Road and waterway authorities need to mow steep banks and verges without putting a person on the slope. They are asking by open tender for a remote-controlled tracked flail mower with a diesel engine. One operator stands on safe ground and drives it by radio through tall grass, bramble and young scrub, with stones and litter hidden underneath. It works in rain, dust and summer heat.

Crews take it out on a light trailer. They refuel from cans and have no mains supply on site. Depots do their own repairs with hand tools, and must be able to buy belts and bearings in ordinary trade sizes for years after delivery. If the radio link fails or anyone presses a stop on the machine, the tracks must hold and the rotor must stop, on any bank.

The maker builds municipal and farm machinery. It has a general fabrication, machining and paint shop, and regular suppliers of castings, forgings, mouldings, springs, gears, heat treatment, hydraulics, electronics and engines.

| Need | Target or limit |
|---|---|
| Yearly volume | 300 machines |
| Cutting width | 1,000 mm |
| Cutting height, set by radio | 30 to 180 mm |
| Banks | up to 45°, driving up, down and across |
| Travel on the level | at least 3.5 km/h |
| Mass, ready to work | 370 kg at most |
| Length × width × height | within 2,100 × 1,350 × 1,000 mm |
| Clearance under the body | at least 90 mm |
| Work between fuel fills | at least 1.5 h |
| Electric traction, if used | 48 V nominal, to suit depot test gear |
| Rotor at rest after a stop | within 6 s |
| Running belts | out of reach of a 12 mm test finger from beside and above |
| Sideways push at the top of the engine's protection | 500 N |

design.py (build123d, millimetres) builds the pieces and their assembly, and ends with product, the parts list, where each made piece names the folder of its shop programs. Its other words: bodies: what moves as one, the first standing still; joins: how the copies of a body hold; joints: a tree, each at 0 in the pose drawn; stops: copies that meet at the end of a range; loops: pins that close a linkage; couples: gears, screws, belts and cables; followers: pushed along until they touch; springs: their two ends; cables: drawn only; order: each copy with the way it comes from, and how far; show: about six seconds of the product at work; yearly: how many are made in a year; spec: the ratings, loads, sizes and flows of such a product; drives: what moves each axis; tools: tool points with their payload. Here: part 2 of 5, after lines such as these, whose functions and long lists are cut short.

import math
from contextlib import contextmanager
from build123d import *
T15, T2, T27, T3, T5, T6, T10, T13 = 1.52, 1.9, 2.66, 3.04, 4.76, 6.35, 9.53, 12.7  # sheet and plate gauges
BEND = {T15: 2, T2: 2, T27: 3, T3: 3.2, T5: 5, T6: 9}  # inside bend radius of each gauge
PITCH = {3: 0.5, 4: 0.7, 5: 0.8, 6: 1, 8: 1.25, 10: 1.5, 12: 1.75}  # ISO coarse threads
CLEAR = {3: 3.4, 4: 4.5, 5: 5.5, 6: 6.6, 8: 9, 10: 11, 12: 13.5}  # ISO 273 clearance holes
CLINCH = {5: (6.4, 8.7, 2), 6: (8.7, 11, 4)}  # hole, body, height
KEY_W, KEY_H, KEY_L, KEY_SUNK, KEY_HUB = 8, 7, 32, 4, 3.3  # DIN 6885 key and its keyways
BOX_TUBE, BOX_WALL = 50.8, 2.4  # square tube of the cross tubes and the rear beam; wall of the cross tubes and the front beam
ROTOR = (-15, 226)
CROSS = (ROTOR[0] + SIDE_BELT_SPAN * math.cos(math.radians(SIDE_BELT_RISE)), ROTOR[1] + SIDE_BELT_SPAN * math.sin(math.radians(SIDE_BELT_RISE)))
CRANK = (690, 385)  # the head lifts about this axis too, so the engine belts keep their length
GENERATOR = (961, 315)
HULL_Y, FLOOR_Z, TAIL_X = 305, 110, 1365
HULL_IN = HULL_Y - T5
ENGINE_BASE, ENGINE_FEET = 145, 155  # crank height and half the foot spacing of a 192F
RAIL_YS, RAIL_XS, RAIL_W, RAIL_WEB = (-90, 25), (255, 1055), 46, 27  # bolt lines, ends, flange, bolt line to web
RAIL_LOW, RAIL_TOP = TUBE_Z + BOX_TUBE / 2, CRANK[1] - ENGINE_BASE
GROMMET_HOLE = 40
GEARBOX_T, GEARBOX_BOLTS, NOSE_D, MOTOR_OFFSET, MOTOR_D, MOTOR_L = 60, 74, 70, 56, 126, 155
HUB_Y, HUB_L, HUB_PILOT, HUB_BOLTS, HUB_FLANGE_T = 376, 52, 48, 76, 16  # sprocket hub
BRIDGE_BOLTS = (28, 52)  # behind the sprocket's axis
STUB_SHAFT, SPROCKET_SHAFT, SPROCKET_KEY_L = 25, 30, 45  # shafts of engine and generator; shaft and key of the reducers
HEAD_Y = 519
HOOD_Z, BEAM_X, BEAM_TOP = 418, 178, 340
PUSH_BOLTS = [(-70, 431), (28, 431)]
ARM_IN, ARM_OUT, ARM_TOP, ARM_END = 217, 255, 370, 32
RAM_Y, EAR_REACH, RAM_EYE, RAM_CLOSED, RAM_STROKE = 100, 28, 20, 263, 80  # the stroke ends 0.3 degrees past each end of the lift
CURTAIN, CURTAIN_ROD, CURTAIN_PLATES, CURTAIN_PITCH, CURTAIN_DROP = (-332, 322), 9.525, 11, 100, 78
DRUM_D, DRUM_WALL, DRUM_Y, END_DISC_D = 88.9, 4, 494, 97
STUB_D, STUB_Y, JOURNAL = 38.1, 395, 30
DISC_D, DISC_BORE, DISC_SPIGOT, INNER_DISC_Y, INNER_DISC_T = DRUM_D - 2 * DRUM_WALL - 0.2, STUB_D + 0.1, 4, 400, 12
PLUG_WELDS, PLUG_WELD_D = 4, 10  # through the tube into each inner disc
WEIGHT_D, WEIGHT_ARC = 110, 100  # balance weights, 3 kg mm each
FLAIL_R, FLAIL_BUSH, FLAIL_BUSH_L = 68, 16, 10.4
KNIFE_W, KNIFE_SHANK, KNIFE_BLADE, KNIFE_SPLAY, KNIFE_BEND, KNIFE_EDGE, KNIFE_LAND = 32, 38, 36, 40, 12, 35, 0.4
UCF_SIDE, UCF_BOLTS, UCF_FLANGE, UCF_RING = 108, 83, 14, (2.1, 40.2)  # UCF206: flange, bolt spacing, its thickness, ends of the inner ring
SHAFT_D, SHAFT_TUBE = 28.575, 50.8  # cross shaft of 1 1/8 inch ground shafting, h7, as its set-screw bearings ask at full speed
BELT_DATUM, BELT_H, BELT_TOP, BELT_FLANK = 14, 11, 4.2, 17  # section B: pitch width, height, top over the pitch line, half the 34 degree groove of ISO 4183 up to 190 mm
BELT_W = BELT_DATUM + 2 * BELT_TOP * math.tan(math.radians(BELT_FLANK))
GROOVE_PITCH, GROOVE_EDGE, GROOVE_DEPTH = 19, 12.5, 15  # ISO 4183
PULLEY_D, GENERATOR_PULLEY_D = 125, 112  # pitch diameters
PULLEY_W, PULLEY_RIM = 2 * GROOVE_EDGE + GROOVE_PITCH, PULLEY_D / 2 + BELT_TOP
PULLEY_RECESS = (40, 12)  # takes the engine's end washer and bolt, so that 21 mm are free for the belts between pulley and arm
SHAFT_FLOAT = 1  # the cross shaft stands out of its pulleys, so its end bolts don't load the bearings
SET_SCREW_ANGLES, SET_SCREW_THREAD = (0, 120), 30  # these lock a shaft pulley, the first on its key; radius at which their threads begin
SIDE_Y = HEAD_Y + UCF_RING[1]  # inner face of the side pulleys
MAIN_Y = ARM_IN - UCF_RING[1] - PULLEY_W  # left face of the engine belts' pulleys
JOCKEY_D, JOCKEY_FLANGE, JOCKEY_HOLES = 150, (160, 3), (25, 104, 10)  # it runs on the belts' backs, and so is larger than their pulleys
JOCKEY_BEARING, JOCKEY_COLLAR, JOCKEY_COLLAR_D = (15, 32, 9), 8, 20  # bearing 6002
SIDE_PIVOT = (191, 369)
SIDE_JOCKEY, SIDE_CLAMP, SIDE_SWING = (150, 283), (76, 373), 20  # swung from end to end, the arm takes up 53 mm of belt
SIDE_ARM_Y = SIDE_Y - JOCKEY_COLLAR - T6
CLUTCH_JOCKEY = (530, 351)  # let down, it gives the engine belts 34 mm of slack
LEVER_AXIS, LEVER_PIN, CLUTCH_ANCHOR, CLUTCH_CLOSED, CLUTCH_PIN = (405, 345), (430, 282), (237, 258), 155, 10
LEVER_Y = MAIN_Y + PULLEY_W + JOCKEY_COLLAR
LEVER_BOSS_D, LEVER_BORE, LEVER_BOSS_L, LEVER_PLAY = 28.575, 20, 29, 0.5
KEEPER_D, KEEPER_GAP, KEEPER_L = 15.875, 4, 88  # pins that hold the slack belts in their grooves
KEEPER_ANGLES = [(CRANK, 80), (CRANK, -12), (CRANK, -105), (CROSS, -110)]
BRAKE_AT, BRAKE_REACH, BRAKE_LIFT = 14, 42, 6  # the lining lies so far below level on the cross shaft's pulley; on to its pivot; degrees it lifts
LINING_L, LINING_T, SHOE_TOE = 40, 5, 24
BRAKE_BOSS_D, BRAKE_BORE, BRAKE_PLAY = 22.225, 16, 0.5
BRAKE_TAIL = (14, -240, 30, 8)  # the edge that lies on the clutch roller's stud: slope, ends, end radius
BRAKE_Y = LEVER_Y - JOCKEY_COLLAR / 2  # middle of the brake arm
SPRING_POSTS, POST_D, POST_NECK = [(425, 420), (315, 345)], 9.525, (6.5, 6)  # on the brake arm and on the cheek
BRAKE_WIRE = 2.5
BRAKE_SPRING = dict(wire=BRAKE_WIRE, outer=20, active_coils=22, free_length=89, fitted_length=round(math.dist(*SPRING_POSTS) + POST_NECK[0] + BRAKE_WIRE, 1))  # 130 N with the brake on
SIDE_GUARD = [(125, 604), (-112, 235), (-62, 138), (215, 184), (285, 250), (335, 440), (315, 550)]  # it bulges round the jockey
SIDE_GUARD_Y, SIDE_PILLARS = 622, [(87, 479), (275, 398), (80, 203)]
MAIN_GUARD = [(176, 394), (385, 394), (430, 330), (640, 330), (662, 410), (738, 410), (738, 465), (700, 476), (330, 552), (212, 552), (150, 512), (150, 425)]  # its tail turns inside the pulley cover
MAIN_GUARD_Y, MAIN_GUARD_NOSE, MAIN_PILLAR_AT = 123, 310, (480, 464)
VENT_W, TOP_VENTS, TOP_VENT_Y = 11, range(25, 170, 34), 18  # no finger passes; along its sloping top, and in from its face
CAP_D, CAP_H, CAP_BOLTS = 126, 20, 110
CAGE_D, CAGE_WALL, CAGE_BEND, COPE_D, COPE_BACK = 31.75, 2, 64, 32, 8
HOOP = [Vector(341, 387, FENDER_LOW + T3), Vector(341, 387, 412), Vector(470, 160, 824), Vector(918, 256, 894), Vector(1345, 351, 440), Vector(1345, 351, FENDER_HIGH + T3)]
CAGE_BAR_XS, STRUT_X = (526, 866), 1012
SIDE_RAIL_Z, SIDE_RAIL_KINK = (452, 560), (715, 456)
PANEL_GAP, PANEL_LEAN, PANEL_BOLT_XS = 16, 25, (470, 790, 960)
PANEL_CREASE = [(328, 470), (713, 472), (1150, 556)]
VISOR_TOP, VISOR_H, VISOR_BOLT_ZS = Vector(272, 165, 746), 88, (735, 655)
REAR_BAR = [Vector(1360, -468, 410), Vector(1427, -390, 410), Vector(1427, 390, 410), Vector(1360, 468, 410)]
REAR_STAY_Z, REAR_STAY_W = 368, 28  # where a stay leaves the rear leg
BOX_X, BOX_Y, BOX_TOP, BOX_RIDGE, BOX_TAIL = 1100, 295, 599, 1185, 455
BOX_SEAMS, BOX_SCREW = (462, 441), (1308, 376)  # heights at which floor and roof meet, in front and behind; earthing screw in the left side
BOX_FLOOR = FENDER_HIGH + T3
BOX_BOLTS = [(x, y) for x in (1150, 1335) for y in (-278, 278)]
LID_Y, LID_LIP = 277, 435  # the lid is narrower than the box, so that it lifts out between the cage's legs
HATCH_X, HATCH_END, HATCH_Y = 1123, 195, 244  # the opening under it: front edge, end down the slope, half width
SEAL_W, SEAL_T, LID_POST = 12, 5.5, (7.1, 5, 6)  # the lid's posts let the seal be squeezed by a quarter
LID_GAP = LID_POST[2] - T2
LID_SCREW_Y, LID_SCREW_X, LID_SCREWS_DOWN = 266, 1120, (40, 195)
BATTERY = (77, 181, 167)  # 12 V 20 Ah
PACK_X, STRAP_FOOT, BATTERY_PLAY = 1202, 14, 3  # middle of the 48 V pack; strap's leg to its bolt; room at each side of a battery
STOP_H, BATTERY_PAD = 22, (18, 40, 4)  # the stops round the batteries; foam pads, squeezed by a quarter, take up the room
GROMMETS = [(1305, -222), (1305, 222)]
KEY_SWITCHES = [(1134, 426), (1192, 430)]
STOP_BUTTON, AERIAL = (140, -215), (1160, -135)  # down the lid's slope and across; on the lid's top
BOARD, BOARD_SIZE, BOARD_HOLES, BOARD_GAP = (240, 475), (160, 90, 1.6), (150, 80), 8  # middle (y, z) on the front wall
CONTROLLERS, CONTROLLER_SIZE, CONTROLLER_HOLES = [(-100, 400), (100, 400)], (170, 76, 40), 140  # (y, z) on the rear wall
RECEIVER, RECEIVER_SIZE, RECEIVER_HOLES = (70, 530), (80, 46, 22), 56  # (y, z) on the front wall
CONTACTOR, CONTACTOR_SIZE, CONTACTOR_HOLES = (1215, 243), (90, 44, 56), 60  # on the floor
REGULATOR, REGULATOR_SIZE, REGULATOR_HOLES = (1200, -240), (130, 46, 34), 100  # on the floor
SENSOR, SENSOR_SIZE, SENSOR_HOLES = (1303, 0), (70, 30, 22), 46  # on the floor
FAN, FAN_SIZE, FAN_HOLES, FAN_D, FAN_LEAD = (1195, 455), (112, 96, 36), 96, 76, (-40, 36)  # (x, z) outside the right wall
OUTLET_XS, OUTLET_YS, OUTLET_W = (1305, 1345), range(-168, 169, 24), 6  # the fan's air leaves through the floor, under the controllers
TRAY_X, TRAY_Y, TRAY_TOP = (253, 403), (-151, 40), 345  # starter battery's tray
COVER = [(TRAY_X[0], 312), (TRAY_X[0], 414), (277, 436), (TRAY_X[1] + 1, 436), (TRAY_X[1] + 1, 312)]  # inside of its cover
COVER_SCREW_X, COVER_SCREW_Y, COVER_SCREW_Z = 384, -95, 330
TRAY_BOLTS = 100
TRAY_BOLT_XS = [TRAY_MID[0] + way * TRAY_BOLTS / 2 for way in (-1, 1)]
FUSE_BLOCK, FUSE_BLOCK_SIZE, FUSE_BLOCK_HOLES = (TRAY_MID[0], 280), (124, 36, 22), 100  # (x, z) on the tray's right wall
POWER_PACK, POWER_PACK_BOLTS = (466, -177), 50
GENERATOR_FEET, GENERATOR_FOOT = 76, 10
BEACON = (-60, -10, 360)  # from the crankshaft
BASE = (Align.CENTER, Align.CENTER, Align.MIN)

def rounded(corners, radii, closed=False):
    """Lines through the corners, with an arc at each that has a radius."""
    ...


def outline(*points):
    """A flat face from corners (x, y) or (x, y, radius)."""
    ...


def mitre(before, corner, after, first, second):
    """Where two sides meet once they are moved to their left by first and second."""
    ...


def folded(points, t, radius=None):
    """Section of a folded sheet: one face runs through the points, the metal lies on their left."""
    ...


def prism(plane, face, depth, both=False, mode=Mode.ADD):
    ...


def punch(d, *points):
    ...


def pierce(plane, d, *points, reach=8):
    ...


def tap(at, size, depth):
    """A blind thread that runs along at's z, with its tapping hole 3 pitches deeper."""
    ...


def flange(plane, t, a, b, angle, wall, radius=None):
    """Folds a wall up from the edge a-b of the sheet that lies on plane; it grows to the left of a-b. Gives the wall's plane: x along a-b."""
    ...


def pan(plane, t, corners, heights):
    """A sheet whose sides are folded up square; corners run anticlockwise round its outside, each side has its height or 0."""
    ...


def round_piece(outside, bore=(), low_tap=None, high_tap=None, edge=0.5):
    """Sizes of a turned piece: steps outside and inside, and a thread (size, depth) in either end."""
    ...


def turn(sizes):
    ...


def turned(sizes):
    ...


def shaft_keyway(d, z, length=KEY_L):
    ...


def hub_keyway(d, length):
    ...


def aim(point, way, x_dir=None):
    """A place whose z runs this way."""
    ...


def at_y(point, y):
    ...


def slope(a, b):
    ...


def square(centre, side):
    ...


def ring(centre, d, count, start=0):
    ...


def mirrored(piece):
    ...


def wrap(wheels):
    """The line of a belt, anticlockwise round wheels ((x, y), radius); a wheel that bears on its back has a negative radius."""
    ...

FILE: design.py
def make_curtain_plate():
    with BuildPart() as plate:
        eye, half = CURTAIN_ROD / 2 + 0.5, CURTAIN_PITCH / 2 - 0.6
        face = Plane.YZ.offset(-eye - T2)
        prism(face, outline((-half, 0), (-half, -CURTAIN_DROP, 3), (half, -CURTAIN_DROP, 3), (half, 0)), T2)
        revolve(Plane.XY * outline((-eye - T2, -half), (-eye, -half), (-eye, half), (-eye - T2, half)), Axis.Y, 290)  # curled round the rod
    return plate.part


# ================================================================ rotor
PLUG_WELD_HOLES = [(Vector(*p), s * (INNER_DISC_Y + INNER_DISC_T / 2)) for p in ring((0, 0), 2, PLUG_WELDS, 45) for s in (-1, 1)]  # way out, place along the tube


def make_rotor_tube():
    with BuildPart() as tube:
        with BuildSketch():
            Circle(DRUM_D / 2)
            Circle(DRUM_D / 2 - DRUM_WALL, mode=Mode.SUBTRACT)
        extrude(amount=DRUM_Y, both=True)
        for out, z in PLUG_WELD_HOLES:
            rod((0, 0, z), out, PLUG_WELD_D, DRUM_D, Mode.SUBTRACT)
    return tube.part


END_DISC = round_piece([(DISC_D, DISC_SPIGOT), (END_DISC_D, 8)], [(DISC_BORE, DISC_SPIGOT + 8)])
INNER_DISC = round_piece([(DISC_D, INNER_DISC_T)], [(DISC_BORE, INNER_DISC_T)])
DISC_VENT, DISC_VENTS = 7, ring((0, 0), 60, 2)  # for welding


def rotor_disc(sizes):
    with BuildPart() as disc:
        turn(sizes)
        pierce(Plane.XY, DISC_VENT, *DISC_VENTS, reach=INNER_DISC_T + 1)
    return disc.part


def make_end_disc():
    return rotor_disc(END_DISC)


def make_inner_disc():
    return rotor_disc(INNER_DISC)


def make_balance_weight():
    with BuildPart() as weight:
        revolve(Plane.XZ * outline((DRUM_D / 2, -T10 / 2), (WEIGHT_D / 2, -T10 / 2), (WEIGHT_D / 2, T10 / 2), (DRUM_D / 2, T10 / 2)), Axis.Z, WEIGHT_ARC)
    return weight.part


STUB_SHOULDER, JOURNAL_L, SEAT_L = HEAD_Y + UCF_RING[0] - STUB_Y, UCF_RING[1] - UCF_RING[0], PULLEY_W - 0.5
IDLE_STUB = round_piece([(STUB_D, STUB_SHOULDER), (JOURNAL - 0.01, JOURNAL_L + 1)], edge=1)
DRIVE_STUB = round_piece([(STUB_D, STUB_SHOULDER), (JOURNAL - 0.01, JOURNAL_L - 0.5), (SHAFT_D, SEAT_L + 0.5)], high_tap=(10, 22), edge=0.25)
DRIVE_STUB_KEY = SIDE_Y + PULLEY_W / 2 - STUB_Y


def make_idle_stub():
    return turned(IDLE_STUB)


def make_drive_stub():
    with BuildPart() as stub:
        turn(DRIVE_STUB)
        shaft_keyway(SHAFT_D, DRIVE_STUB_KEY)
    return stub.part


def make_lug():
    with BuildPart() as lug:
        with BuildSketch():
            add(outline((-24, 30), (24, 30), (13, FLAIL_R + 14, 13), (-13, FLAIL_R + 14, 13)))
            punch(DRUM_D, (0, 0))
            punch(10.5, (0, FLAIL_R))
        extrude(amount=T6 / 2, both=True)
    return lug.part


FLAIL_SLEEVE = round_piece([(FLAIL_BUSH, FLAIL_BUSH_L)], [(10.5, FLAIL_BUSH_L)], edge=0.3)


def make_knife_bush():
    return turned(FLAIL_SLEEVE)


def knife_blank():
    """Gives the plane of the blade, whose x runs across it."""
    half = KNIFE_W / 2
    prism(Plane.XY, outline((-half, -half, half), (half, -half, half), (half, KNIFE_SHANK), (-half, KNIFE_SHANK)), T5)
    pierce(Plane.XY, FLAIL_BUSH + 1, (0, 0))
    return flange(Plane.XY, T5, (-half, KNIFE_SHANK), (half, KNIFE_SHANK), KNIFE_SPLAY, [(0, 0), (KNIFE_W, 0), (KNIFE_W, KNIFE_BLADE), (0, KNIFE_BLADE)], KNIFE_BEND)


def make_knife():
    with BuildPart() as knife:
        blade = knife_blank()
        run = T5 / math.tan(math.radians(KNIFE_EDGE))
        across = Plane(blade.origin, blade.x_dir, -blade.y_dir)
        for edge, way in ((0, 1), (KNIFE_W, -1)):  # both edges are ground, so a worn knife is turned round
            prism(across, outline((edge, KNIFE_LAND), (edge + way * run, KNIFE_LAND + T5), (edge, KNIFE_LAND + T5)), -KNIFE_BLADE - 1, mode=Mode.SUBTRACT)
    return knife.part


# ================================================================ belt drives
CROSS_SHAFT_L, CROSS_THREAD = SIDE_Y + PULLEY_W - MAIN_Y + 2 * SHAFT_FLOAT, (10, 24)
CROSS_KEYS = (PULLEY_W / 2 + SHAFT_FLOAT, CROSS_SHAFT_L - PULLEY_W / 2 - SHAFT_FLOAT)


def make_cross_shaft():
    with BuildPart() as shaft:
        Cylinder(SHAFT_D / 2, CROSS_SHAFT_L, align=BASE)
        tap(Location(), *CROSS_THREAD)
        tap(aim((0, 0, CROSS_SHAFT_L), (0, 0, -1)), *CROSS_THREAD)
        for z in CROSS_KEYS:
            shaft_keyway(SHAFT_D, z)
    return shaft.part


def pulley_sizes(d, grooves, shaft, hub=0, recess=(0, 0)):
    width, rim = 2 * GROOVE_EDGE + (grooves - 1) * GROOVE_PITCH, d / 2 + BELT_TOP
    seat = width + hub - recess[1]
    sizes = round_piece([(2 * rim, width)] + [(42, hub)] * bool(hub), [(shaft + 0.02, seat)] + [recess] * bool(recess[1]))
    floor = BELT_W / 2 - GROOVE_DEPTH * math.tan(math.radians(BELT_FLANK))
    sizes["outside"][2:2] = [p for k in range(grooves) for z in [GROOVE_EDGE + k * GROOVE_PITCH] for p in ((rim, z - BELT_W / 2), (rim - GROOVE_DEPTH, z - floor), (rim - GROOVE_DEPTH, z + floor), (rim, z + BELT_W / 2))]
    return dict(sizes, shaft=shaft, rim=width, width=width + hub, seat=seat, holes=ring((0, 0), d / 2 + 6, 6, 30), hole_d=round(d / 2 - 42.5))


SHAFT_PULLEY, ENGINE_PULLEY = pulley_sizes(PULLEY_D, 2, SHAFT_D), pulley_sizes(PULLEY_D, 3, STUB_SHAFT, recess=PULLEY_RECESS)
GENERATOR_PULLEY = pulley_sizes(GENERATOR_PULLEY_D, 1, STUB_SHAFT, hub=GROOVE_PITCH)


def pulley(sizes):
    with BuildPart() as wheel:
        turn(sizes)
        hub_keyway(sizes["shaft"], sizes["width"])
        pierce(Plane.XY, sizes["hole_d"], *sizes["holes"], reach=sizes["width"])
    return wheel.part


SET_SCREW_WAYS = [Vector(*ring((0, 0), 2, 1, angle)[0]) for angle in SET_SCREW_ANGLES]


def make_shaft_pulley():
    with BuildPart() as wheel:
        add(pulley(SHAFT_PULLEY))
        for out in SET_SCREW_WAYS:  # down through the floor of the first groove
            rod((0, 0, GROOVE_EDGE), out, 6, PULLEY_RIM, Mode.SUBTRACT)  # tapped M6
            rod(out * SET_SCREW_THREAD + Vector(0, 0, GROOVE_EDGE), out, CLEAR[6], PULLEY_RIM, Mode.SUBTRACT)
    return wheel.part


def make_engine_pulley():
    return pulley(ENGINE_PULLEY)


def make_generator_pulley():
    return pulley(GENERATOR_PULLEY)


def v_belt(wheels):
    line = wrap(wheels)
    low = BELT_W / 2 - BELT_H * math.tan(math.radians(BELT_FLANK))
    start, way = line[1].position_at(0), line[1].tangent_at(0)
    section = Plane(start, way.cross(Vector(0, 0, 1)), way) * outline((BELT_TOP, -BELT_W / 2), (BELT_TOP, BELT_W / 2), (BELT_TOP - BELT_H, low), (BELT_TOP - BELT_H, -low))
    with BuildPart() as belt:
        sweep(Plane.XZ * section, Plane.XZ * Wire(line[1:] + line[:1]))
    return belt.part


def make_engine_belt():
    return v_belt([(CRANK, PULLEY_D / 2), (CROSS, PULLEY_D / 2), (CLUTCH_JOCKEY, -JOCKEY_D / 2 - BELT_TOP)])


def make_side_belt():
    return v_belt([(CROSS, PULLEY_D / 2), (ROTOR, PULLEY_D / 2), (SIDE_JOCKEY, -JOCKEY_D / 2 - BELT_TOP)])


def make_generator_belt():
    return v_belt([(GENERATOR, GENERATOR_PULLEY_D / 2), (CRANK, PULLEY_D / 2)])


JOCKEY_SEAT = (JOCKEY_BEARING[1] - 0.02, JOCKEY_BEARING[2])  # N7
JOCKEY = round_piece([JOCKEY_FLANGE, (JOCKEY_D, PULLEY_W - 2 * JOCKEY_FLANGE[1]), JOCKEY_FLANGE], [JOCKEY_SEAT, (28, PULLEY_W - 2 * JOCKEY_BEARING[2]), JOCKEY_SEAT])
JOCKEY_STUD = round_piece([(JOCKEY_COLLAR_D, JOCKEY_COLLAR), (JOCKEY_BEARING[0] + 0.01, PULLEY_W)], low_tap=(8, 16), high_tap=(6, 14))
LEVER_BOSS = round_piece([(LEVER_BOSS_D, LEVER_BOSS_L)], [(LEVER_BORE, LEVER_BOSS_L)])
LEVER_BUSH_L = ARM_IN - LEVER_Y + LEVER_PLAY
LEVER_BUSH = round_piece([(28, ARM_IN - LEVER_Y - LEVER_BOSS_L), (LEVER_BORE - 0.05, LEVER_BOSS_L + LEVER_PLAY)], [(10.5, LEVER_BUSH_L)])
KEEPER = round_piece([(KEEPER_D, KEEPER_L)], low_tap=(8, 18), edge=1)
KEEPERS = [ring(centre, 2 * (PULLEY_RIM + KEEPER_GAP) + KEEPER_D, 1, angle)[0] for centre, angle in KEEPER_ANGLES]
ARM_PILLAR = round_piece([(20, SIDE_ARM_Y - HEAD_Y - T2)], [(8, SIDE_ARM_Y - HEAD_Y - T2)])  # tapped M8 right through
SIDE_PILLAR, MAIN_PILLAR = (round_piece([(15.875, length)], low_tap=(8, 18), high_tap=(8, 18)) for length in (SIDE_GUARD_Y - HEAD_Y - 2 * T2, ARM_IN - MAIN_GUARD_Y - T2))
SHAFT_CAP = dict(outside=[(CAP_D / 2 - 0.5, 0), (CAP_D / 2, 0.5), (CAP_D / 2, CAP_H - 3), (CAP_D / 2 - 3, CAP_H), (42, CAP_H), (21, CAP_H + 6), (21, 36), (19, 38)], bore=[], low_tap=None, high_tap=None,
                 room=(26, 12))  # over the shaft's end bolt


def make_jockey_roller():
    with BuildPart() as roller:
        turn(JOCKEY)
        pierce(Plane.XY, JOCKEY_HOLES[0], *ring((0, 0), *JOCKEY_HOLES[1:]), reach=PULLEY_W)
    return roller.part


def make_jockey_stud():
    return turned(JOCKEY_STUD)


def make_arm_pillar():
    return turned(ARM_PILLAR)


def make_side_arm():
    with BuildPart() as arm:
        with BuildSketch(Plane.XZ):
            reach, middle = math.dist(SIDE_PIVOT, SIDE_CLAMP), slope(SIDE_PIVOT, SIDE_CLAMP)
            ends = [ring(SIDE_PIVOT, 2 * reach, 1, middle + way * SIDE_SWING)[0] for way in (-1, 0, 1)]
            add(Face(Wire(wrap([(SIDE_PIVOT, 14), (ends[0], 16), (ends[1], 18), (ends[2], 16), (SIDE_JOCKEY, 16)]))))
            SlotArc(Edge.make_three_point_arc(*ends), CLEAR[8], mode=Mode.SUBTRACT)
            punch(CLEAR[8], SIDE_PIVOT, SIDE_JOCKEY)
        extrude(amount=T6 / 2, both=True)
    return arm.part


def make_lever_bush():
    return turned(LEVER_BUSH)


def make_lever_boss():
    return turned(LEVER_BOSS)


def make_belt_keeper():
    return turned(KEEPER)


def make_side_pillar():
    return turned(SIDE_PILLAR)


def make_main_pillar():
    return turned(MAIN_PILLAR)


def make_shaft_cap():
    with BuildPart() as cap:
        turn(SHAFT_CAP)
        Cylinder(SHAFT_CAP["room"][0] / 2, SHAFT_CAP["room"][1], align=BASE, mode=Mode.SUBTRACT)
        pierce(Plane.XY, CLEAR[5], *ring((0, 0), CAP_BOLTS, 4, 45), reach=CAP_H + 1)
    return cap.part


def make_clutch_lever():
    with BuildPart() as lever:
        with BuildSketch(Plane.XZ):
            add(Face(Wire(wrap([(LEVER_AXIS, 25), (LEVER_PIN, 14), (CLUTCH_JOCKEY, 15)]))))
            punch(LEVER_BOSS_D + 0.3, LEVER_AXIS)
            punch(CLEAR[8], CLUTCH_JOCKEY)
            punch(8, LEVER_PIN)  # tapped M8
        extrude(amount=T10 / 2, both=True)
    return lever.part


def make_clutch_anchor():
    with BuildPart() as anchor:
        with BuildSketch(Plane.XZ):
            under, (x, z) = BEAM_TOP - BOX_TUBE, CLUTCH_ANCHOR
            add(outline((BEAM_X + 10, under), (BEAM_X + 10, under - 10, 5), (x - 9, z - 14, 10), (x + 12, z - 14, 10), (x + 12, z + 8, 10), (BEAM_X + BOX_TUBE - 5, under - 6), (BEAM_X + BOX_TUBE - 5, under)))
            punch(8, CLUTCH_ANCHOR)  # tapped M8
        extrude(amount=T10 / 2, both=True)
    return anchor.part


# The brake's own frame has its x from the cross shaft through the middle of the lining, as that lies on the pulley.
BRAKE_ON, SHOE_X = Pos(at_y(CROSS, 0)) * Rot(0, BRAKE_AT, 0), PULLEY_RIM + LINING_T
BRAKE_AXIS = (BRAKE_ON * Pos(SHOE_X + T5 / 2, 0, BRAKE_REACH)).position
BRAKE_PIVOT, BRAKE_OFF = (BRAKE_AXIS.X, BRAKE_AXIS.Z), Pos(BRAKE_AXIS) * Rot(0, -BRAKE_LIFT, 0) * Pos(-BRAKE_AXIS) * BRAKE_ON
BRAKE_STEM = BRAKE_Y + T5 / 2 - MAIN_GUARD_Y - T2
BRAKE_BOSS_L = BRAKE_STEM - BRAKE_PLAY
BRAKE_BOSS = round_piece([(BRAKE_BOSS_D, BRAKE_BOSS_L)], [(BRAKE_BORE, BRAKE_BOSS_L)])
BRAKE_PILLAR = round_piece([(BRAKE_BOSS_D, ARM_IN - BRAKE_Y - T5 / 2), (BRAKE_BORE - 0.1, BRAKE_STEM)], low_tap=(8, 18), high_tap=(8, 18))
SPRING_Y = (BRAKE_Y + T5 / 2 + ARM_IN) / 2
SPRING_POST = round_piece([(POST_D, T5 + ARM_IN - SPRING_Y - POST_NECK[1] / 2), POST_NECK, (POST_D, 3)])


def make_brake_arm():
    with BuildPart() as arm:
        with BuildSketch(Plane.XZ):
            fall, heel, tip, radius = BRAKE_TAIL
            edge = Pos(*CLUTCH_JOCKEY) * Rot(0, 0, -fall)
            ends = [tuple((edge * Pos(x, JOCKEY_COLLAR_D / 2 + radius)).position)[:2] for x in (heel, tip)]
            add(Face(Wire(wrap([(BRAKE_PIVOT, 17), (ends[0], radius), (ends[1], radius)]))))
            punch(2 * (PULLEY_RIM + 2), CROSS)  # it goes on past the pulley
            punch(BRAKE_BOSS_D + 0.3, BRAKE_PIVOT)
            punch(POST_D + 0.2, SPRING_POSTS[0])
        extrude(amount=T5 / 2, both=True)
    return arm.part


def make_brake_shoe():
    with BuildPart() as shoe:
        with BuildSketch(Plane.YZ.offset(SHOE_X)):
            arm, boss = BRAKE_Y - T5 / 2, BRAKE_REACH - BRAKE_BOSS_D / 2
            add(outline((MAIN_Y - 1, -SHOE_TOE, 3), (arm, -SHOE_TOE), (arm, boss), (MAIN_Y - 1, boss)))
        extrude(amount=T5)
    return shoe.part


def make_brake_lining():
    with BuildPart() as lining:
        with BuildSketch(Plane.XZ.offset(-MAIN_Y)):
            with Locations((SHOE_X, 0)):
                Rectangle(2 * LINING_T, LINING_L, align=(Align.MAX, Align.CENTER))
            punch(2 * PULLEY_RIM, (0, 0))
        extrude(amount=-PULLEY_W)
    return lining.part


def make_brake_boss():
    return turned(BRAKE_BOSS)


def make_brake_pillar():
    return turned(BRAKE_PILLAR)


def make_brake_spring():
    with BuildPart() as spring:
        outer, length = BRAKE_SPRING["outer"], BRAKE_SPRING["fitted_length"]
        hook = (outer - BRAKE_WIRE) / 2
        with BuildSketch(Plane.XY.offset(outer / 2 + 1)):
            Circle(outer / 2)
            Circle(outer / 2 - BRAKE_WIRE, mode=Mode.SUBTRACT)
        extrude(amount=length - outer - 2)
        with Locations((0, 0, hook), (0, 0, length - hook)):
            Torus(hook, BRAKE_WIRE / 2, rotation=(90, 0, 0))
        Box(2 * outer, 2 * outer, length, align=BASE, mode=Mode.INTERSECT)
    return spring.part


def make_spring_post():
    return turned(SPRING_POST)


def make_side_guard():
    with BuildPart() as guard:
        pan(Plane.XZ, T2, SIDE_GUARD, [SIDE_GUARD_Y - HEAD_Y - T2] * len(SIDE_GUARD))
        pierce(Plane.XZ, CLEAR[8], *SIDE_PILLARS)
    return guard.part


def make_guard_back():
    with BuildPart() as back:
        with BuildSketch(Plane.XZ):
            add(outline(*[(*p, 3) for p in SIDE_GUARD]))
            with Locations(ROTOR, CROSS):
                RectangleRounded(UCF_SIDE + 3, UCF_SIDE + 3, 14, mode=Mode.SUBTRACT)
            punch(20, PUSH_BOLTS[1])
            punch(CLEAR[8], *SIDE_PILLARS, SIDE_PIVOT, SIDE_CLAMP)
        extrude(amount=T2 / 2, both=True)
    return back.part


def make_main_guard():
    with BuildPart() as guard:
        face, nose = Plane((0, 0, 0), (-1, 0, 0), (0, 1, 0)), MAIN_GUARD_NOSE - MAIN_GUARD_Y
        pan(face, T2, [(-x, z) for x, z in MAIN_GUARD[::-1]], [nose] * 3 + [ARM_IN - MAIN_GUARD_Y - 1] * 2 + [0] * 7)
        with BuildSketch(Plane.XZ):
            for k, length in enumerate((54, 60, 54, 48, 42)):  # two rows of slanting vents
                with Locations(Location((342 + 30 * k, 456 - k), -58)):
                    SlotCenterToCenter(length, VENT_W)
                with Locations(Location((312 + 34 * k, 526 - 8 * k), 25)):
                    SlotCenterToCenter(16, VENT_W)
        extrude(amount=T2, both=True, mode=Mode.SUBTRACT)
        tail, crest = (at_y(p, 0) for p in MAIN_GUARD[7:9])
        with BuildSketch(Plane(crest, tail - crest, (tail - crest).cross(Vector(0, 1, 0)))):  # and a third row on top
            with Locations(*[(x, TOP_VENT_Y) for x in TOP_VENTS]):
                SlotCenterToCenter(8, 8, rotation=90)
        extrude(amount=2 * T2, both=True, mode=Mode.SUBTRACT)
        pierce(Plane.XZ, 44, CROSS)
        pierce(Plane.XZ, CLINCH[5][0], *ring(CROSS, CAP_BOLTS, 4, 45))
        pierce(Plane.XZ, CLEAR[8], MAIN_PILLAR_AT, BRAKE_PIVOT)
    return guard.part


# ================================================================ cage
def between(a, b, x=None, z=None):
    """The point of the line a-b that has this x or z."""
    return a + (b - a) * ((x - a.X) / (b.X - a.X) if z is None else (z - a.Z) / (b.Z - a.Z))


def flip(point, side=-1):
    return Vector(point.X, side * point.Y, point.Z)


FRONT_LEG, TOP_RAIL, REAR_LEG = ((b - a).normalized() for a, b in zip(HOOP[1:], HOOP[2:5]))
RAIL_FRONT, RAIL_REAR = between(*HOOP[1:3], z=SIDE_RAIL_Z[0]), between(*HOOP[3:5], z=SIDE_RAIL_Z[1])
SIDE_RAIL = [RAIL_FRONT, Vector(SIDE_RAIL_KINK[0], between(RAIL_FRONT, RAIL_REAR, x=SIDE_RAIL_KINK[0]).Y, SIDE_RAIL_KINK[1]), RAIL_REAR]
RAIL_OUT = Vector(RAIL_FRONT.Y - RAIL_REAR.Y, RAIL_REAR.X - RAIL_FRONT.X, 0).normalized()
PANEL_BOLTS = [between(*(SIDE_RAIL[:2] if x < SIDE_RAIL_KINK[0] else SIDE_RAIL[1:]), x=x) for x in PANEL_BOLT_XS]
STRUT = [between(*SIDE_RAIL[1:], x=STRUT_X), between(*HOOP[3:5], x=STRUT_X)]
CAGE_BARS = [between(*HOOP[2:4], x=x) for x in CAGE_BAR_XS]

# The visor's wings fold back along edges that are parallel to the front legs, and lie against these.
VISOR_UP = Vector(FRONT_LEG.X, 0, FRONT_LEG.Z).normalized()
VISOR_FACE = Plane((VISOR_TOP.X, 0, VISOR_TOP.Z), (0, 1, 0), (VISOR_UP.Z, 0, -VISOR_UP.X))
VISOR_TO_LEG = HOOP[2] - VISOR_TOP - FRONT_LEG * (HOOP[2] - VISOR_TOP).dot(FRONT_LEG)
VISOR_ON = FRONT_LEG.cross(VISOR_FACE.z_dir)
VISOR_FOLD = VISOR_ON.get_angle(VISOR_TO_LEG) - math.degrees(math.asin((CAGE_D / 2 + T2) / VISOR_TO_LEG.length))
WING_OUT = VISOR_ON * math.sin(math.radians(VISOR_FOLD)) - VISOR_FACE.z_dir * math.cos(math.radians(VISOR_FOLD))
VISOR_BOLTS = [between(*HOOP[1:3], z=z) for z in VISOR_BOLT_ZS]


def bent_tube(points):
    path = rounded(points, [0] + [CAGE_BEND] * (len(points) - 2) + [0])
    end = Plane(points[0], z_dir=points[1] - points[0])
    sweep(end * Face(Wire.make_circle(CAGE_D / 2), [Wire.make_circle(CAGE_D / 2 - CAGE_WALL)]), path)


def cut_short(points):
    """A tube between two others is sawn a little short of their middles."""
    return [points[0] + (points[1] - points[0]).normalized() * COPE_BACK, *points[1:-1], points[-1] + (points[-2] - points[-1]).normalized() * COPE_BACK]


def drill_across(d, points, way, length=2 * CAGE_D):
    with Locations(*[aim(p, way) for p in points]):
        Cylinder(d / 2, length, mode=Mode.SUBTRACT)


def coped_tube(points, ways):
    """Its ends are notched to fit round tubes that run these ways."""
    bent_tube(cut_short(points))
    for end, way in zip((points[0], points[-1]), ways):
        drill_across(COPE_D, [end], way, 5 * CAGE_D)


def make_right_hoop():
    with BuildPart() as hoop:
        bent_tube(HOOP)
        drill_across(CLEAR[6], VISOR_BOLTS, WING_OUT)
    return hoop.part


def make_left_hoop():
    return mirrored(make_right_hoop())


def cage_bar(end):
    with BuildPart() as bar:
        coped_tube([Vector(0, -end.Y, 0), Vector(0, end.Y, 0)], [flip(TOP_RAIL), TOP_RAIL])
    return bar.part


def make_front_bar():
    return cage_bar(CAGE_BARS[0])


def make_top_bar():
    return cage_bar(CAGE_BARS[1])


def make_right_rail():
    with BuildPart() as rail:
        coped_tube(SIDE_RAIL, [FRONT_LEG, REAR_LEG])
        drill_across(CLEAR[6], PANEL_BOLTS, RAIL_OUT)
    return rail.part


def make_left_rail():
    return mirrored(make_right_rail())


def make_right_strut():
    with BuildPart() as strut:
        coped_tube(STRUT, [SIDE_RAIL[2] - SIDE_RAIL[1], REAR_LEG])
    return strut.part


def make_left_strut():
    return mirrored(make_right_strut())


def corner_plane(corner, first, second):
    return Plane(corner, first, first.cross(second))


REAR_CORNER = corner_plane(HOOP[3], -TOP_RAIL, REAR_LEG)
FRONT_CORNER = corner_plane(CAGE_BARS[0], TOP_RAIL, Vector(0, -1, 0))


def gusset_corner(angle):
    """In a corner's plane: where the two tubes' sides meet, and the way of the second."""
    return Vector(CAGE_D / 2 / math.tan(math.radians(angle / 2)), CAGE_D / 2), Vector(math.cos(math.radians(angle)), math.sin(math.radians(angle)))


def make_rear_gusset():
    with BuildPart() as gusset:
        with BuildSketch():
            corner, leg = gusset_corner((-TOP_RAIL).get_angle(REAR_LEG))
            add(outline((corner.X, corner.Y, CAGE_BEND - CAGE_D / 2), (135, corner.Y), (92, 80, 8), (14, 126, 8), (-40, 118, 4), tuple(corner + leg * 72)[:2]))
        extrude(amount=T3 / 2, both=True)
    return gusset.part


def make_front_gusset():
    with BuildPart() as gusset:
        with BuildSketch():
            corner, bar = gusset_corner(TOP_RAIL.get_angle(Vector(0, -1, 0)))
            rail = Vector(1, 0)
            add(outline(*[tuple(corner + p)[:2] for p in (rail * 10, rail * 90, rail * 90 + bar * 6, bar * 90 + rail * 6, bar * 90, bar * 10)]))
        extrude(amount=T3 / 2, both=True)
    return gusset.part


FOOT_PLUG = round_piece([(CAGE_D - 2 * CAGE_WALL - 0.3, 30)], [(10, 30)], edge=0.75)  # tapped M10 right through
PANEL_SPACER = round_piece([(14, PANEL_GAP)], [(CLEAR[6], PANEL_GAP)])


def make_foot_plug():
    return turned(FOOT_PLUG)


def make_panel_spacer():
    return turned(PANEL_SPACER)


def make_rear_bar():
    with BuildPart() as bar:
        bent_tube(REAR_BAR)
    return bar.part


def make_rear_stay():
    with BuildPart() as stay:
        with BuildSketch(Plane.XZ):
            leg, bar, half = HOOP[-1].X + CAGE_D / 2, (REAR_BAR[1].X, REAR_BAR[1].Z), REAR_STAY_W / 2
            add(outline((leg, REAR_STAY_Z - half), (bar[0], bar[1] - half), (bar[0], bar[1]), (bar[0] - half, bar[1] + 5), (leg, REAR_STAY_Z + half)))
            punch(CAGE_D, bar)
        extrude(amount=T10 / 2, both=True)
    return stay.part


def make_visor():
    with BuildPart() as visor:
        back = (BEND[T2] + T2) * math.tan(math.radians(VISOR_FOLD / 2))
        edge = VISOR_FACE.to_local_coords(VISOR_TOP + FRONT_LEG) - VISOR_FACE.to_local_coords(VISOR_TOP)
        top = Vector(VISOR_TOP.Y - back / edge.Y, 0)
        low, length = top - edge * (VISOR_H / edge.Y), VISOR_H / edge.Y
        half = [(top.X, top.Y), (low.X, low.Y), (150, -VISOR_H, 4), (128, 26 - VISOR_H, 6)]
        prism(VISOR_FACE, outline(*half, *[(-p[0], *p[1:]) for p in half[::-1]]), T2)
        reach = math.sqrt(VISOR_TO_LEG.length ** 2 - (CAGE_D / 2 + T2) ** 2) - back + CAGE_D / 2
        bolts = [(p - VISOR_FACE.from_local_coords(top)).dot(-FRONT_LEG) for p in VISOR_BOLTS]
        wing = [(0, 0), (length, 0), (bolts[1] + 20, reach, 4), (bolts[0] - 18, reach, 4)]
        flange(VISOR_FACE, T2, top, low, VISOR_FOLD, wing)
        flange(VISOR_FACE, T2, (-low.X, low.Y), (-top.X, top.Y), VISOR_FOLD, [(length - p[0], *p[1:]) for p in wing])
        lip = top.X - 6
        flange(VISOR_FACE, T2, (-lip, 0), (lip, 0), 73, [(0, 0), (2 * lip, 0), (2 * lip, 11), (0, 11)])
        for side in (-1, 1):
            drill_across(CLEAR[6] + 1, [flip(p, side) for p in VISOR_BOLTS], flip(WING_OUT, side))
    return visor.part


PANEL_FACE = Plane(Vector(RAIL_FRONT.X, RAIL_FRONT.Y, 0) + RAIL_OUT * (CAGE_D / 2 + PANEL_GAP + T2), (RAIL_OUT.Y, -RAIL_OUT.X, 0), -RAIL_OUT)


def make_right_panel():
    with BuildPart() as panel:
        front, kink, rear = (Vector(x - RAIL_FRONT.X, z) for x, z in PANEL_CREASE)
        lower = [(1150, 548, 3), (1020, 492), (755, 424, 20), (565, 424, 20), (505, 397, 20), (385, 397, 6), (352, 440, 20)]
        prism(PANEL_FACE, outline(*[tuple(p)[:2] for p in (front, kink, rear)], *[(p[0] - RAIL_FRONT.X, *p[1:]) for p in lower]), T2)
        first, second = (kink - front).length - 1, (rear - kink).length - 1
        flange(PANEL_FACE, T2, front, front + (kink - front).normalized() * first, PANEL_LEAN, [(0, 0), (first, 0), (first - 5, 54), (14, 48, 12)])
        flange(PANEL_FACE, T2, rear - (rear - kink).normalized() * second, rear, PANEL_LEAN, [(0, 0), (second, 0), (second - 8, 68, 8), (5, 54)])
        drill_across(CLEAR[6] + 0.6, [p + RAIL_OUT * (CAGE_D / 2 + PANEL_GAP) for p in PANEL_BOLTS], RAIL_OUT, 2 * T2 + 1)
    return panel.part


def make_left_panel():
    return mirrored(make_right_panel())


# ================================================================ rear box and battery tray
BOX_IN = BOX_Y - T2
BOARD_POSTS = [(BOARD[0] + y * BOARD_HOLES[1] / 2, BOARD[1] + z * BOARD_HOLES[0] / 2) for y in (-1, 1) for z in (-1, 1)]
PACK_STRAP_Y = BATTERY[1] + BATTERY_PLAY + T2 + STRAP_FOOT

ROOF = [(BOX_X, BOX_SEAMS[0]), (BOX_X, BOX_TOP), (BOX_RIDGE, BOX_TOP), (TAIL_X, BOX_TAIL), (TAIL_X, BOX_SEAMS[1])]
ROOF_TOP, ROOF_SLOPE = Plane.XY.offset(BOX_TOP), Plane((BOX_RIDGE, 0, BOX_TOP), (TAIL_X - BOX_RIDGE, 0, BOX_TAIL - BOX_TOP), (BOX_TOP - BOX_TAIL, 0, TAIL_X - BOX_RIDGE))
LID_TOP, LID_SLOPE = (plane.offset(LID_GAP + T2) for plane in (ROOF_TOP, ROOF_SLOPE))
LID_SCREWS = [(plane, (x, s * LID_SCREW_Y)) for plane, xs in ((ROOF_TOP, [LID_SCREW_X]), (ROOF_SLOPE, LID_SCREWS_DOWN)) for x in xs for s in (-1, 1)]


def pair(centre, spacing):
    return [(centre[0] + way * spacing / 2, centre[1]) for way in (-1, 1)]


def make_box_floor():
    with BuildPart() as box:
        prism(Plane.XZ, folded([ROOF[0], (BOX_X, BOX_FLOOR), (TAIL_X, BOX_FLOOR), ROOF[-1]], T2), BOX_IN, both=True)
        floor, front, rear = Plane.XY.offset(BOX_FLOOR), Plane.YZ.offset(BOX_X), Plane.YZ.offset(TAIL_X)
        pierce(floor, CLEAR[6] + 0.6, *BOX_BOLTS)
        pierce(floor, GROMMET_HOLE, *GROMMETS)
        pierce(floor, CLINCH[6][0], (PACK_X, -PACK_STRAP_Y), (PACK_X, PACK_STRAP_Y))
        pierce(floor, CLEAR[5], *pair(CONTACTOR, CONTACTOR_HOLES), *pair(REGULATOR, REGULATOR_HOLES), *[(SENSOR[0], SENSOR[1] + y) for y, _ in pair((0, 0), SENSOR_HOLES)])
        pierce(front, 4.2, *BOARD_POSTS)
        pierce(rear, CLEAR[5], *[p for c in CONTROLLERS for p in pair(c, CONTROLLER_HOLES)])
        with BuildSketch(floor):
            with Locations(*[(sum(OUTLET_XS) / 2, y) for y in OUTLET_YS if abs(y) > SENSOR_SIZE[0] / 2]):
                SlotCenterToCenter(OUTLET_XS[1] - OUTLET_XS[0], OUTLET_W)
        extrude(amount=T2, mode=Mode.SUBTRACT)
    return box.part


def cut_hatch(margin=0):
    y = HATCH_Y + margin
    prism(ROOF_TOP, outline((HATCH_X - margin, -y, 8), (BOX_RIDGE + 10, -y), (BOX_RIDGE + 10, y), (HATCH_X - margin, y, 8)), 15, both=True, mode=Mode.SUBTRACT)
    prism(ROOF_SLOPE, outline((0, -y), (HATCH_END + margin, -y, 8), (HATCH_END + margin, y, 8), (0, y)), 15, both=True, mode=Mode.SUBTRACT)


def make_box_roof():
    with BuildPart() as roof:
        prism(Plane.XZ, folded(ROOF[::-1], T2), BOX_IN, both=True)
        cut_hatch()
        pierce(Plane.YZ.offset(BOX_X), 4.2, *BOARD_POSTS)
        pierce(Plane.YZ.offset(BOX_X), CLEAR[5], *pair(RECEIVER, RECEIVER_HOLES))
        for plane, point in LID_SCREWS:
            pierce(plane, LID_POST[0], point, reach=3)
    return roof.part


def box_side(*holes):
    with BuildPart() as side:
        with BuildSketch(Plane.XZ):
            add(outline(*[(*p, BEND[T2] + T2) for p in [(BOX_X, BOX_FLOOR), *ROOF[1:4], (TAIL_X, BOX_FLOOR)]]))
            for d, points in holes:
                punch(d, *points)
        extrude(amount=T2 / 2, both=True)
    return side.part


def make_box_right_side():
    return box_side((FAN_D, [FAN]), (CLEAR[5], pair(FAN, FAN_HOLES)), (10, [(FAN[0] + FAN_LEAD[0], FAN[1] + FAN_LEAD[1])]))


def make_box_left_side():
    return box_side((22.3, KEY_SWITCHES), (CLINCH[5][0], [BOX_SCREW]))


def make_box_lid():
    with BuildPart() as lid:
        corners = [mitre(*three, LID_GAP, LID_GAP) for three in zip(ROOF[1:], ROOF[2:], ROOF[3:])]
        prism(Plane.XZ, folded([(BOX_X, BOX_TOP + LID_GAP), *corners, (TAIL_X + LID_GAP, LID_LIP)], T2), LID_Y, both=True)
        for plane, point in LID_SCREWS:
            pierce(plane, CLEAR[5] + 1, point)
        pierce(LID_SLOPE, 22.3, STOP_BUTTON)
        pierce(LID_TOP, CLEAR[6], AERIAL)
    return lid.part


def make_lid_seal():
    with BuildPart() as seal:
        margin = 2
        end = ROOF_SLOPE.from_local_coords((HATCH_END + margin + SEAL_W, 0))
        prism(Plane.XZ, folded([(HATCH_X - margin - SEAL_W, BOX_TOP), ROOF[2], (end.X, end.Z)], SEAL_T, BEND[T2] + T2), HATCH_Y + margin + SEAL_W, both=True)
        cut_hatch(margin)
    return seal.part


def make_pack_strap():
    with BuildPart() as strap:
        leg, foot = BATTERY[1] + BATTERY_PLAY, PACK_STRAP_Y
        prism(Plane.XZ, folded([(-foot - 10, 0), (-leg, 0), (-leg, BATTERY[2]), (leg, BATTERY[2]), (leg, 0), (foot + 10, 0)], T2), 20, both=True)
        pierce(Plane.XY, CLEAR[6], (-foot, 0), (foot, 0), reach=3)
    return strap.part


def make_starter_strap():
    with BuildPart() as strap:
        with BuildSketch():
            SlotCenterToCenter(TRAY_BOLTS, 24)
            punch(CLEAR[8], *pair((0, 0), TRAY_BOLTS))
        extrude(amount=T5)
    return strap.part


def make_pack_stop():
    with BuildPart() as stop:
        prism(Plane.XZ, folded([(0, STOP_H), (0, 0), (18, 0)], T2), 40, both=True)
    return stop.part


def make_battery_tray():
    with BuildPart() as tray:
        pan(Plane.XY.offset(RAIL_TOP), T2, [(TRAY_X[0], TRAY_Y[0]), (TRAY_X[1], TRAY_Y[0]), (TRAY_X[1], TRAY_Y[1]), (TRAY_X[0], TRAY_Y[1])], [TRAY_TOP - RAIL_TOP] * 4)
        pierce(Plane.XY.offset(RAIL_TOP), CLEAR[8], *[(x, y) for x in TRAY_BOLT_XS for y in RAIL_YS], reach=3)
        pierce(Plane.YZ.offset(TRAY_X[0]), CLINCH[5][0], (COVER_SCREW_Y, COVER_SCREW_Z))
        pierce(Plane.XZ.offset(-TRAY_Y[0]), CLINCH[5][0], (COVER_SCREW_X, COVER_SCREW_Z))
        pierce(Plane.XZ.offset(-TRAY_Y[1]), CLEAR[5], *pair(FUSE_BLOCK, FUSE_BLOCK_HOLES))
    return tray.part


def make_battery_cover():
    with BuildPart() as cover:
        prism(Plane.XZ.offset(-TRAY_Y[1]), folded(COVER, T2), TRAY_Y[1] - TRAY_Y[0])
        pierce(Plane.YZ.offset(TRAY_X[0]), CLEAR[5] + 1, (COVER_SCREW_Y, COVER_SCREW_Z))
    return cover.part


def make_cover_end():
    with BuildPart() as end:
        with BuildSketch(Plane.XZ):
            corners = [(*mitre(*three, T2, T2), BEND[T2] + T2) for three in zip(COVER, COVER[1:], COVER[2:])]
            add(outline((corners[0][0], COVER[0][1]), *corners, (corners[-1][0], COVER[0][1])))
            punch(CLEAR[5] + 1, (COVER_SCREW_X, COVER_SCREW_Z))
        extrude(amount=T2)
    return end.part


def make_relay_board():
    with BuildPart() as board:
        with BuildSketch():
            RectangleRounded(*BOARD_SIZE[:2], 3)
            with GridLocations(*BOARD_HOLES, 2, 2):
                Circle(1.6, mode=Mode.SUBTRACT)
        extrude(amount=BOARD_SIZE[2])
    return board.part


# ================================================================ bought units
def block(x, y, z, radius=0, mode=Mode.ADD):
    """A box between limits, its upright edges rounded."""
    prism(Plane.XY.offset(z[0]), outline(*[(x[i], y[j], radius) for i, j in ((0, 0), (1, 0), (1, 1), (0, 1))]), z[1] - z[0], mode=mode)


def rod(start, way, d, length, mode=Mode.ADD):
    with Locations(aim(start, way)):
        Cylinder(d / 2, length, align=BASE, mode=mode)


def socket(size, start, way, depth):
    """The listing of a tapped hole."""
    return {"male": False, "d": size, "pitch": PITCH[size], "from": list(start), "to": list(Vector(*start) + Vector(*way) * depth)}


def drill_sockets(sockets):
    for s in sockets:
        rod(s["from"], Vector(*s["to"]) - Vector(*s["from"]), s["d"], math.dist(s["from"], s["to"]), Mode.SUBTRACT)


# 192F diesel: origin on the crankshaft's axis, the shaft towards +y
ENGINE_HEAD_THREADS = [socket(8, BEACON, (0, 0, -1), 16)]


def make_engine_block():
    with BuildPart() as engine:
        prism(Plane.XZ, outline((-105, -125), (105, -125), (138, -60, 30), (135, 70, 50), (75, 120, 10), (-95, 120, 10), (-135, 60, 40), (-135, -60, 30)), 95, both=True)
        rod((0, 95, 0), (0, 1, 0), 110, 17)
        for x, z in ring((0, 0), 210, 8, 22.5):  # side cover's bolts
            rod((x, 95, z), (0, 1, 0), 16, 8)
        block((-ENGINE_FEET - 16, ENGINE_FEET + 16), (RAIL_YS[0] - 18, RAIL_YS[1] + 18), (-ENGINE_BASE, -125), 12)
        pierce(Plane.XY.offset(-ENGINE_BASE), CLEAR[10], *[(x, y) for x in (-ENGINE_FEET, ENGINE_FEET) for y in RAIL_YS], reach=21)
        block((-72, 32), (-58, 38), (120, 230), 30)
        for z in range(130, 225, 12):  # cooling fins
            block((-92, 52), (-74, 54), (z, z + 4), 22)
        rod((-172, -70, 20), (0, 1, 0), 78, 72)  # starter and its solenoid
        rod((-165, -66, 74), (0, 1, 0), 40, 64)
        block((-170, -110), (-60, -10), (90, 112), 8)  # injection pump
        rod((-148, -35, 112), (0, 0, 1), 24, 40)
        for y in (-68, 24):  # tank brackets
            block((-300, -60), (y, y + 24), (167, 175))
        rod((0, 58, 0), (0, 1, 0), 35.1, 60, Mode.SUBTRACT)
    return engine.part


def make_engine_head():
    with BuildPart() as head:
        block((-100, 10), (-60, 35), (300, BEACON[2]), 16)
        fillet(head.edges().group_by(Axis.Z)[-1], 8)
        block((-104, 55), (-75, 55), (230, 300), 14)
        for z in range(240, 290, 12):
            block((-110, 40), (-60, 61), (z, z + 4), 10)
        rod((28, -35, 300), (0.3, 0, 1), 22, 36)  # injector
        rod((-20, -60, 322), (0, -1, 0), 14, 10)  # breather
        rod((-98, 10, 335), (-1, 0, 0), 10, 12)  # decompression lever
        block((-113, -109), (4, 16), (329, 372))
        drill_sockets(ENGINE_HEAD_THREADS)
    return head.part


def make_engine_blower():
    with BuildPart() as blower:
        prism(Plane.XZ.offset(95), outline((-141, -60, 60), (-95, -122, 40), (95, -122, 40), (141, -40, 60), (141, 125, 70), (-141, 125)), 70)
        fillet(blower.edges().group_by(Axis.Y)[0], 8)
    return blower.part


def make_engine_cowl():
    with BuildPart() as cowl:
        prism(Plane.XZ.offset(78), outline((-141, 125), (-58, 125), (-48, 150, 10), (-48, 218, 18), (-136, 244, 18)), 87)
        fillet(cowl.edges().group_by(Axis.Y)[0].filter_by(lambda e: e.center().Z > 126), 12)
    return cowl.part


def make_engine_recoil():
    with BuildPart() as recoil:
        with Locations(aim((0, -165, 0), (0, -1, 0))):
            Cone(120, 104, 43, align=BASE)
        fillet(recoil.edges().group_by(Axis.Y)[0], 14)
        with BuildSketch(Plane.XZ.offset(202)):
            with PolarLocations(62, 18):
                SlotCenterToCenter(34, 8)
        extrude(amount=8, mode=Mode.SUBTRACT)  # air inlets
    return recoil.part


def make_engine_air_cleaner():
    with BuildPart() as cleaner:
        can = [(0, 128), (54, 128, 14), (56, 200), (63, 203), (63, 213), (60, 216), (60, 335), (64, 337), (64, 345), (58, 347), (50, 362, 14), (4, 367), (4, 380), (0, 380)]
        revolve(Plane((75, -200, 0), (1, 0, 0), (0, -1, 0)) * outline(*can), Axis((75, -200, 0), (0, 0, 1)))
        rod((25, -75, 272), (0, -1, 0), 46, 50)  # inlet pipe to the head
        with Locations((25, -125, 272)):
            Sphere(25)
        rod((25, -125, 272), (50, -75, 0), 48, 60)
        for x, y in ring((75, -200), 126, 2, 150):  # clips of the oil bowl
            rod((x, y, 184), (0, 0, 1), 12, 44)
    return cleaner.part


def make_engine_silencer():
    with BuildPart() as silencer:
        block((66, 180), (-50, 185), (205, 335))
        fillet(silencer.edges(), 24)
        with BuildSketch(Plane.XY.offset(335)):
            with Locations((123, 68)):
                with GridLocations(0, 24, 1, 8):
                    SlotCenterToCenter(48, 9)
        extrude(amount=-3, mode=Mode.SUBTRACT)  # slots of the heat shield
        rod((55, 10, 268), (1, 0, 0), 40, 20)
        rod((140, 180, 250), (0, 1, 0), 32, 45)
        rod((140, 195, 250), (0, 1, 0), 27, 30, Mode.SUBTRACT)
    return silencer.part


def make_engine_tank():
    with BuildPart() as tank:
        block((-372, -200), (-138, 114), (175, 330))
        fillet(tank.edges(), 26)
    return tank.part


def make_engine_tank_cap():
    with BuildPart() as cap:
        with BuildSketch():
            Circle(35)
            with PolarLocations(39, 8):
                Circle(8, mode=Mode.SUBTRACT)
        extrude(amount=28)
        fillet(cap.edges().group_by(Axis.Z)[-1], 3)
        Cylinder(11, 36, align=BASE)  # vent
    return cap.part


def make_engine_fuel_gauge():
    with BuildPart() as gauge:
        Cylinder(20, 26, align=BASE)
        fillet(gauge.edges().group_by(Axis.Z)[-1], 10)
    return gauge.part


def keyed_shaft(journal, inside, seat, d=STUB_SHAFT, key=KEY_L):
    """Along z, its shoulder at 0; the seat is a little shorter than the hub on it."""
    with BuildPart() as shaft:
        rod((0, 0, -inside), (0, 0, 1), journal, inside)
        Cylinder(d / 2, seat - 0.5, align=BASE)
        chamfer(shaft.edges().group_by(Axis.Z)[-1], 0.8)
        shaft_keyway(d, seat / 2, key)
        drill_sockets(end_thread(seat))
    return shaft.part


def end_thread(seat):
    return [socket(10, (0, 0, seat - 0.5), (0, 0, -1), 26)]


def make_engine_shaft():
    return keyed_shaft(35, MAIN_Y - 58, ENGINE_PULLEY["seat"])


GENERATOR_Y = MAIN_Y + GROOVE_PITCH  # its shaft's shoulder


def make_generator_case():
    with BuildPart() as case:
        rod((0, -105, 0), (0, 1, 0), 126, 245)
        fillet(case.edges(), 12)
        for y in range(-70, 110, 16):  # cooling ribs
            rod((0, y, 0), (0, 1, 0), 130, 6)
        low = RAIL_TOP - GENERATOR[1]
        block((-GENERATOR_FEET - 12, GENERATOR_FEET + 12), (RAIL_YS[0] - 14, RAIL_YS[1] + 14), (low, low + GENERATOR_FOOT), 8)
        block((-35, 35), RAIL_YS, (low, -40))
        block((-25, 25), (-85, -35), (55, 84), 6)  # terminal box
        pierce(Plane.XY.offset(low), CLEAR[8], *[(x, y) for x in (-GENERATOR_FEET, GENERATOR_FEET) for y in RAIL_YS], reach=GENERATOR_FOOT + 1)
        rod((0, GENERATOR_Y - 60, 0), (0, 1, 0), 30.1, 60, Mode.SUBTRACT)
        rod((0, GENERATOR_Y - 60.1, 0), (0, 1, 0), 36.2, 8.2, Mode.SUBTRACT)
    return case.part


def make_generator_shaft():
    with BuildPart() as shaft:
        add(keyed_shaft(30, 60, GENERATOR_PULLEY["width"]))
        rod((0, 0, -60), (0, 0, 1), 36, 8)  # shoulder behind the front bearing
    return shaft.part


# Gear motor: origin on the output's axis in its outer flange, the shaft along z, the motor towards -x
GEARBOX_THREADS = [socket(10, (*p, 0), (0, 0, -1), 20) for p in square((0, 0), GEARBOX_BOLTS)] + [socket(8, (x, 0, -GEARBOX_T), (0, 0, 1), 18) for x in BRIDGE_BOLTS]


def make_gear_motor_case():
    with BuildPart() as case:
        prism(Plane.XY, Face(Wire(wrap([((0, 0), 64), ((-MOTOR_OFFSET, 0), MOTOR_D / 2 + 3)]))), -GEARBOX_T)
        rod((0, 0, 0), (0, 0, 1), NOSE_D, HUB_Y - HULL_IN - 3)
        chamfer(case.edges().group_by(Axis.Z)[-1], 4)
        rod((-MOTOR_OFFSET, 0, -GEARBOX_T), (0, 0, -1), MOTOR_D, MOTOR_L - 40)
        for z in range(12, MOTOR_L - 48, 12):  # cooling ribs
            rod((-MOTOR_OFFSET, 0, -GEARBOX_T - z), (0, 0, -1), MOTOR_D + 8, 4)
        rod((-MOTOR_OFFSET, 0, -GEARBOX_T), (0, 0, -1), 92, MOTOR_L)  # brake and Hall sensors
        rod((-MOTOR_OFFSET + 40, 0, 20 - GEARBOX_T - MOTOR_L), (1, 0, 0), 22, 22)  # cable gland
        rod((0, 0, HUB_Y - HULL_IN - 70), (0, 0, 1), 40.1, 70, Mode.SUBTRACT)
        drill_sockets(GEARBOX_THREADS)
    return case.part


def make_gear_motor_shaft():
    return keyed_shaft(40, 70, HUB_L, SPROCKET_SHAFT, SPROCKET_KEY_L)


def make_flange_housing():
    with BuildPart() as housing:
        with BuildSketch():
            RectangleRounded(UCF_SIDE, UCF_SIDE, (UCF_SIDE - UCF_BOLTS) / 2)
        extrude(amount=UCF_FLANGE)
        fillet(housing.edges().group_by(Axis.Z)[-1], 1.5)
        with Locations((0, 0, UCF_FLANGE)):
            Cone(39.5, 36.8, 17, align=BASE)
        rod((0, 0, 23.5), (0, 1, 0), 7, 44)  # grease nipple
        rod((0, 0, 23.5), (0, 1, 0), 4.4, 48)
        Cylinder(19.9, 31, align=BASE, mode=Mode.SUBTRACT)
        Cylinder(31, 8.5, align=BASE, mode=Mode.SUBTRACT)
        rod((0, 0, 27.5), (0, 0, 1), 62, 4, Mode.SUBTRACT)
        pierce(Plane.XY, 12, *square((0, 0), UCF_BOLTS), reach=UCF_FLANGE + 1)
    return housing.part


GRUB_Z, GRUB_WAYS = UCF_RING[1] - 4.5, [Vector(*p) for p in ring((0, 0), 2, 3)[1:]]
GRUB_THREADS = [socket(6, way * 20 + Vector(0, 0, GRUB_Z), -way, 6.2) for way in GRUB_WAYS]


def flange_ring(bore):
    with BuildPart() as inner:
        rod((0, 0, UCF_RING[0]), (0, 0, 1), 39.7, UCF_RING[1] - UCF_RING[0])
        chamfer(inner.edges().filter_by(GeomType.CIRCLE), 0.6)
        Cylinder(bore / 2, UCF_RING[1], align=BASE, mode=Mode.SUBTRACT)
        drill_sockets(GRUB_THREADS)
    return inner.part


def make_rotor_bearing_ring():
    return flange_ring(JOURNAL)


def make_shaft_bearing_ring():
    return flange_ring(SHAFT_D + 0.01)


def make_bearing_cap():
    with BuildPart() as cap:
        Cylinder(31.02, 30, align=BASE)
        fillet(cap.edges().group_by(Axis.Z)[-1], 3)
        Cylinder(29, 28, align=BASE, mode=Mode.SUBTRACT)
    return cap.part


def make_bearing_ring(sizes, inner):
    bore, outside, width = sizes
    with BuildPart() as race:
        split = bore + 0.32 * (outside - bore)
        with BuildSketch():
            Circle((split if inner else outside) / 2)
            Circle((bore if inner else split + 0.1) / 2, mode=Mode.SUBTRACT)
        extrude(amount=width)
        if not inner:
            pierce(Plane.XY, outside - 0.3 * (outside - bore), (0, 0, 0), (0, 0, width), reach=0.3)  # the seals lie a little deep
    return race.part


def ram_eye(x, way):
    rod((x, -RAM_EYE / 2, 0), (0, 1, 0), 32, RAM_EYE)
    block(sorted((x, x + way * 20)), (-RAM_EYE / 2, RAM_EYE / 2), (-12.8, 12.8))
    pierce(Plane.XZ, 16.2, (x, 0), reach=RAM_EYE)


RAM_PORTS = (38, 160)


def make_ram_barrel():
    with BuildPart() as barrel:
        rod((20, 0, 0), (1, 0, 0), 42, 193)
        chamfer(barrel.edges().filter_by(GeomType.CIRCLE), 2)
        for x in RAM_PORTS:
            rod((x, 0, 0), (0, 0, 1), 21, 31)
        rod((34, 0, 0), (1, 0, 0), 32, 126, Mode.SUBTRACT)
        rod((159, 0, 0), (1, 0, 0), 20.1, 55, Mode.SUBTRACT)
        ram_eye(0, 1)
    return barrel.part


def make_ram_rod():
    with BuildPart() as piston:
        rod((34, 0, 0), (1, 0, 0), 31.9, 126 - RAM_STROKE)
        rod((34, 0, 0), (1, 0, 0), 20, RAM_CLOSED - 52)
        ram_eye(RAM_CLOSED, -1)
    return piston.part


POWER_PACK_THREADS = [socket(8, (*p, 0), (0, 0, 1), 18) for p in pair((0, 0), POWER_PACK_BOLTS)]
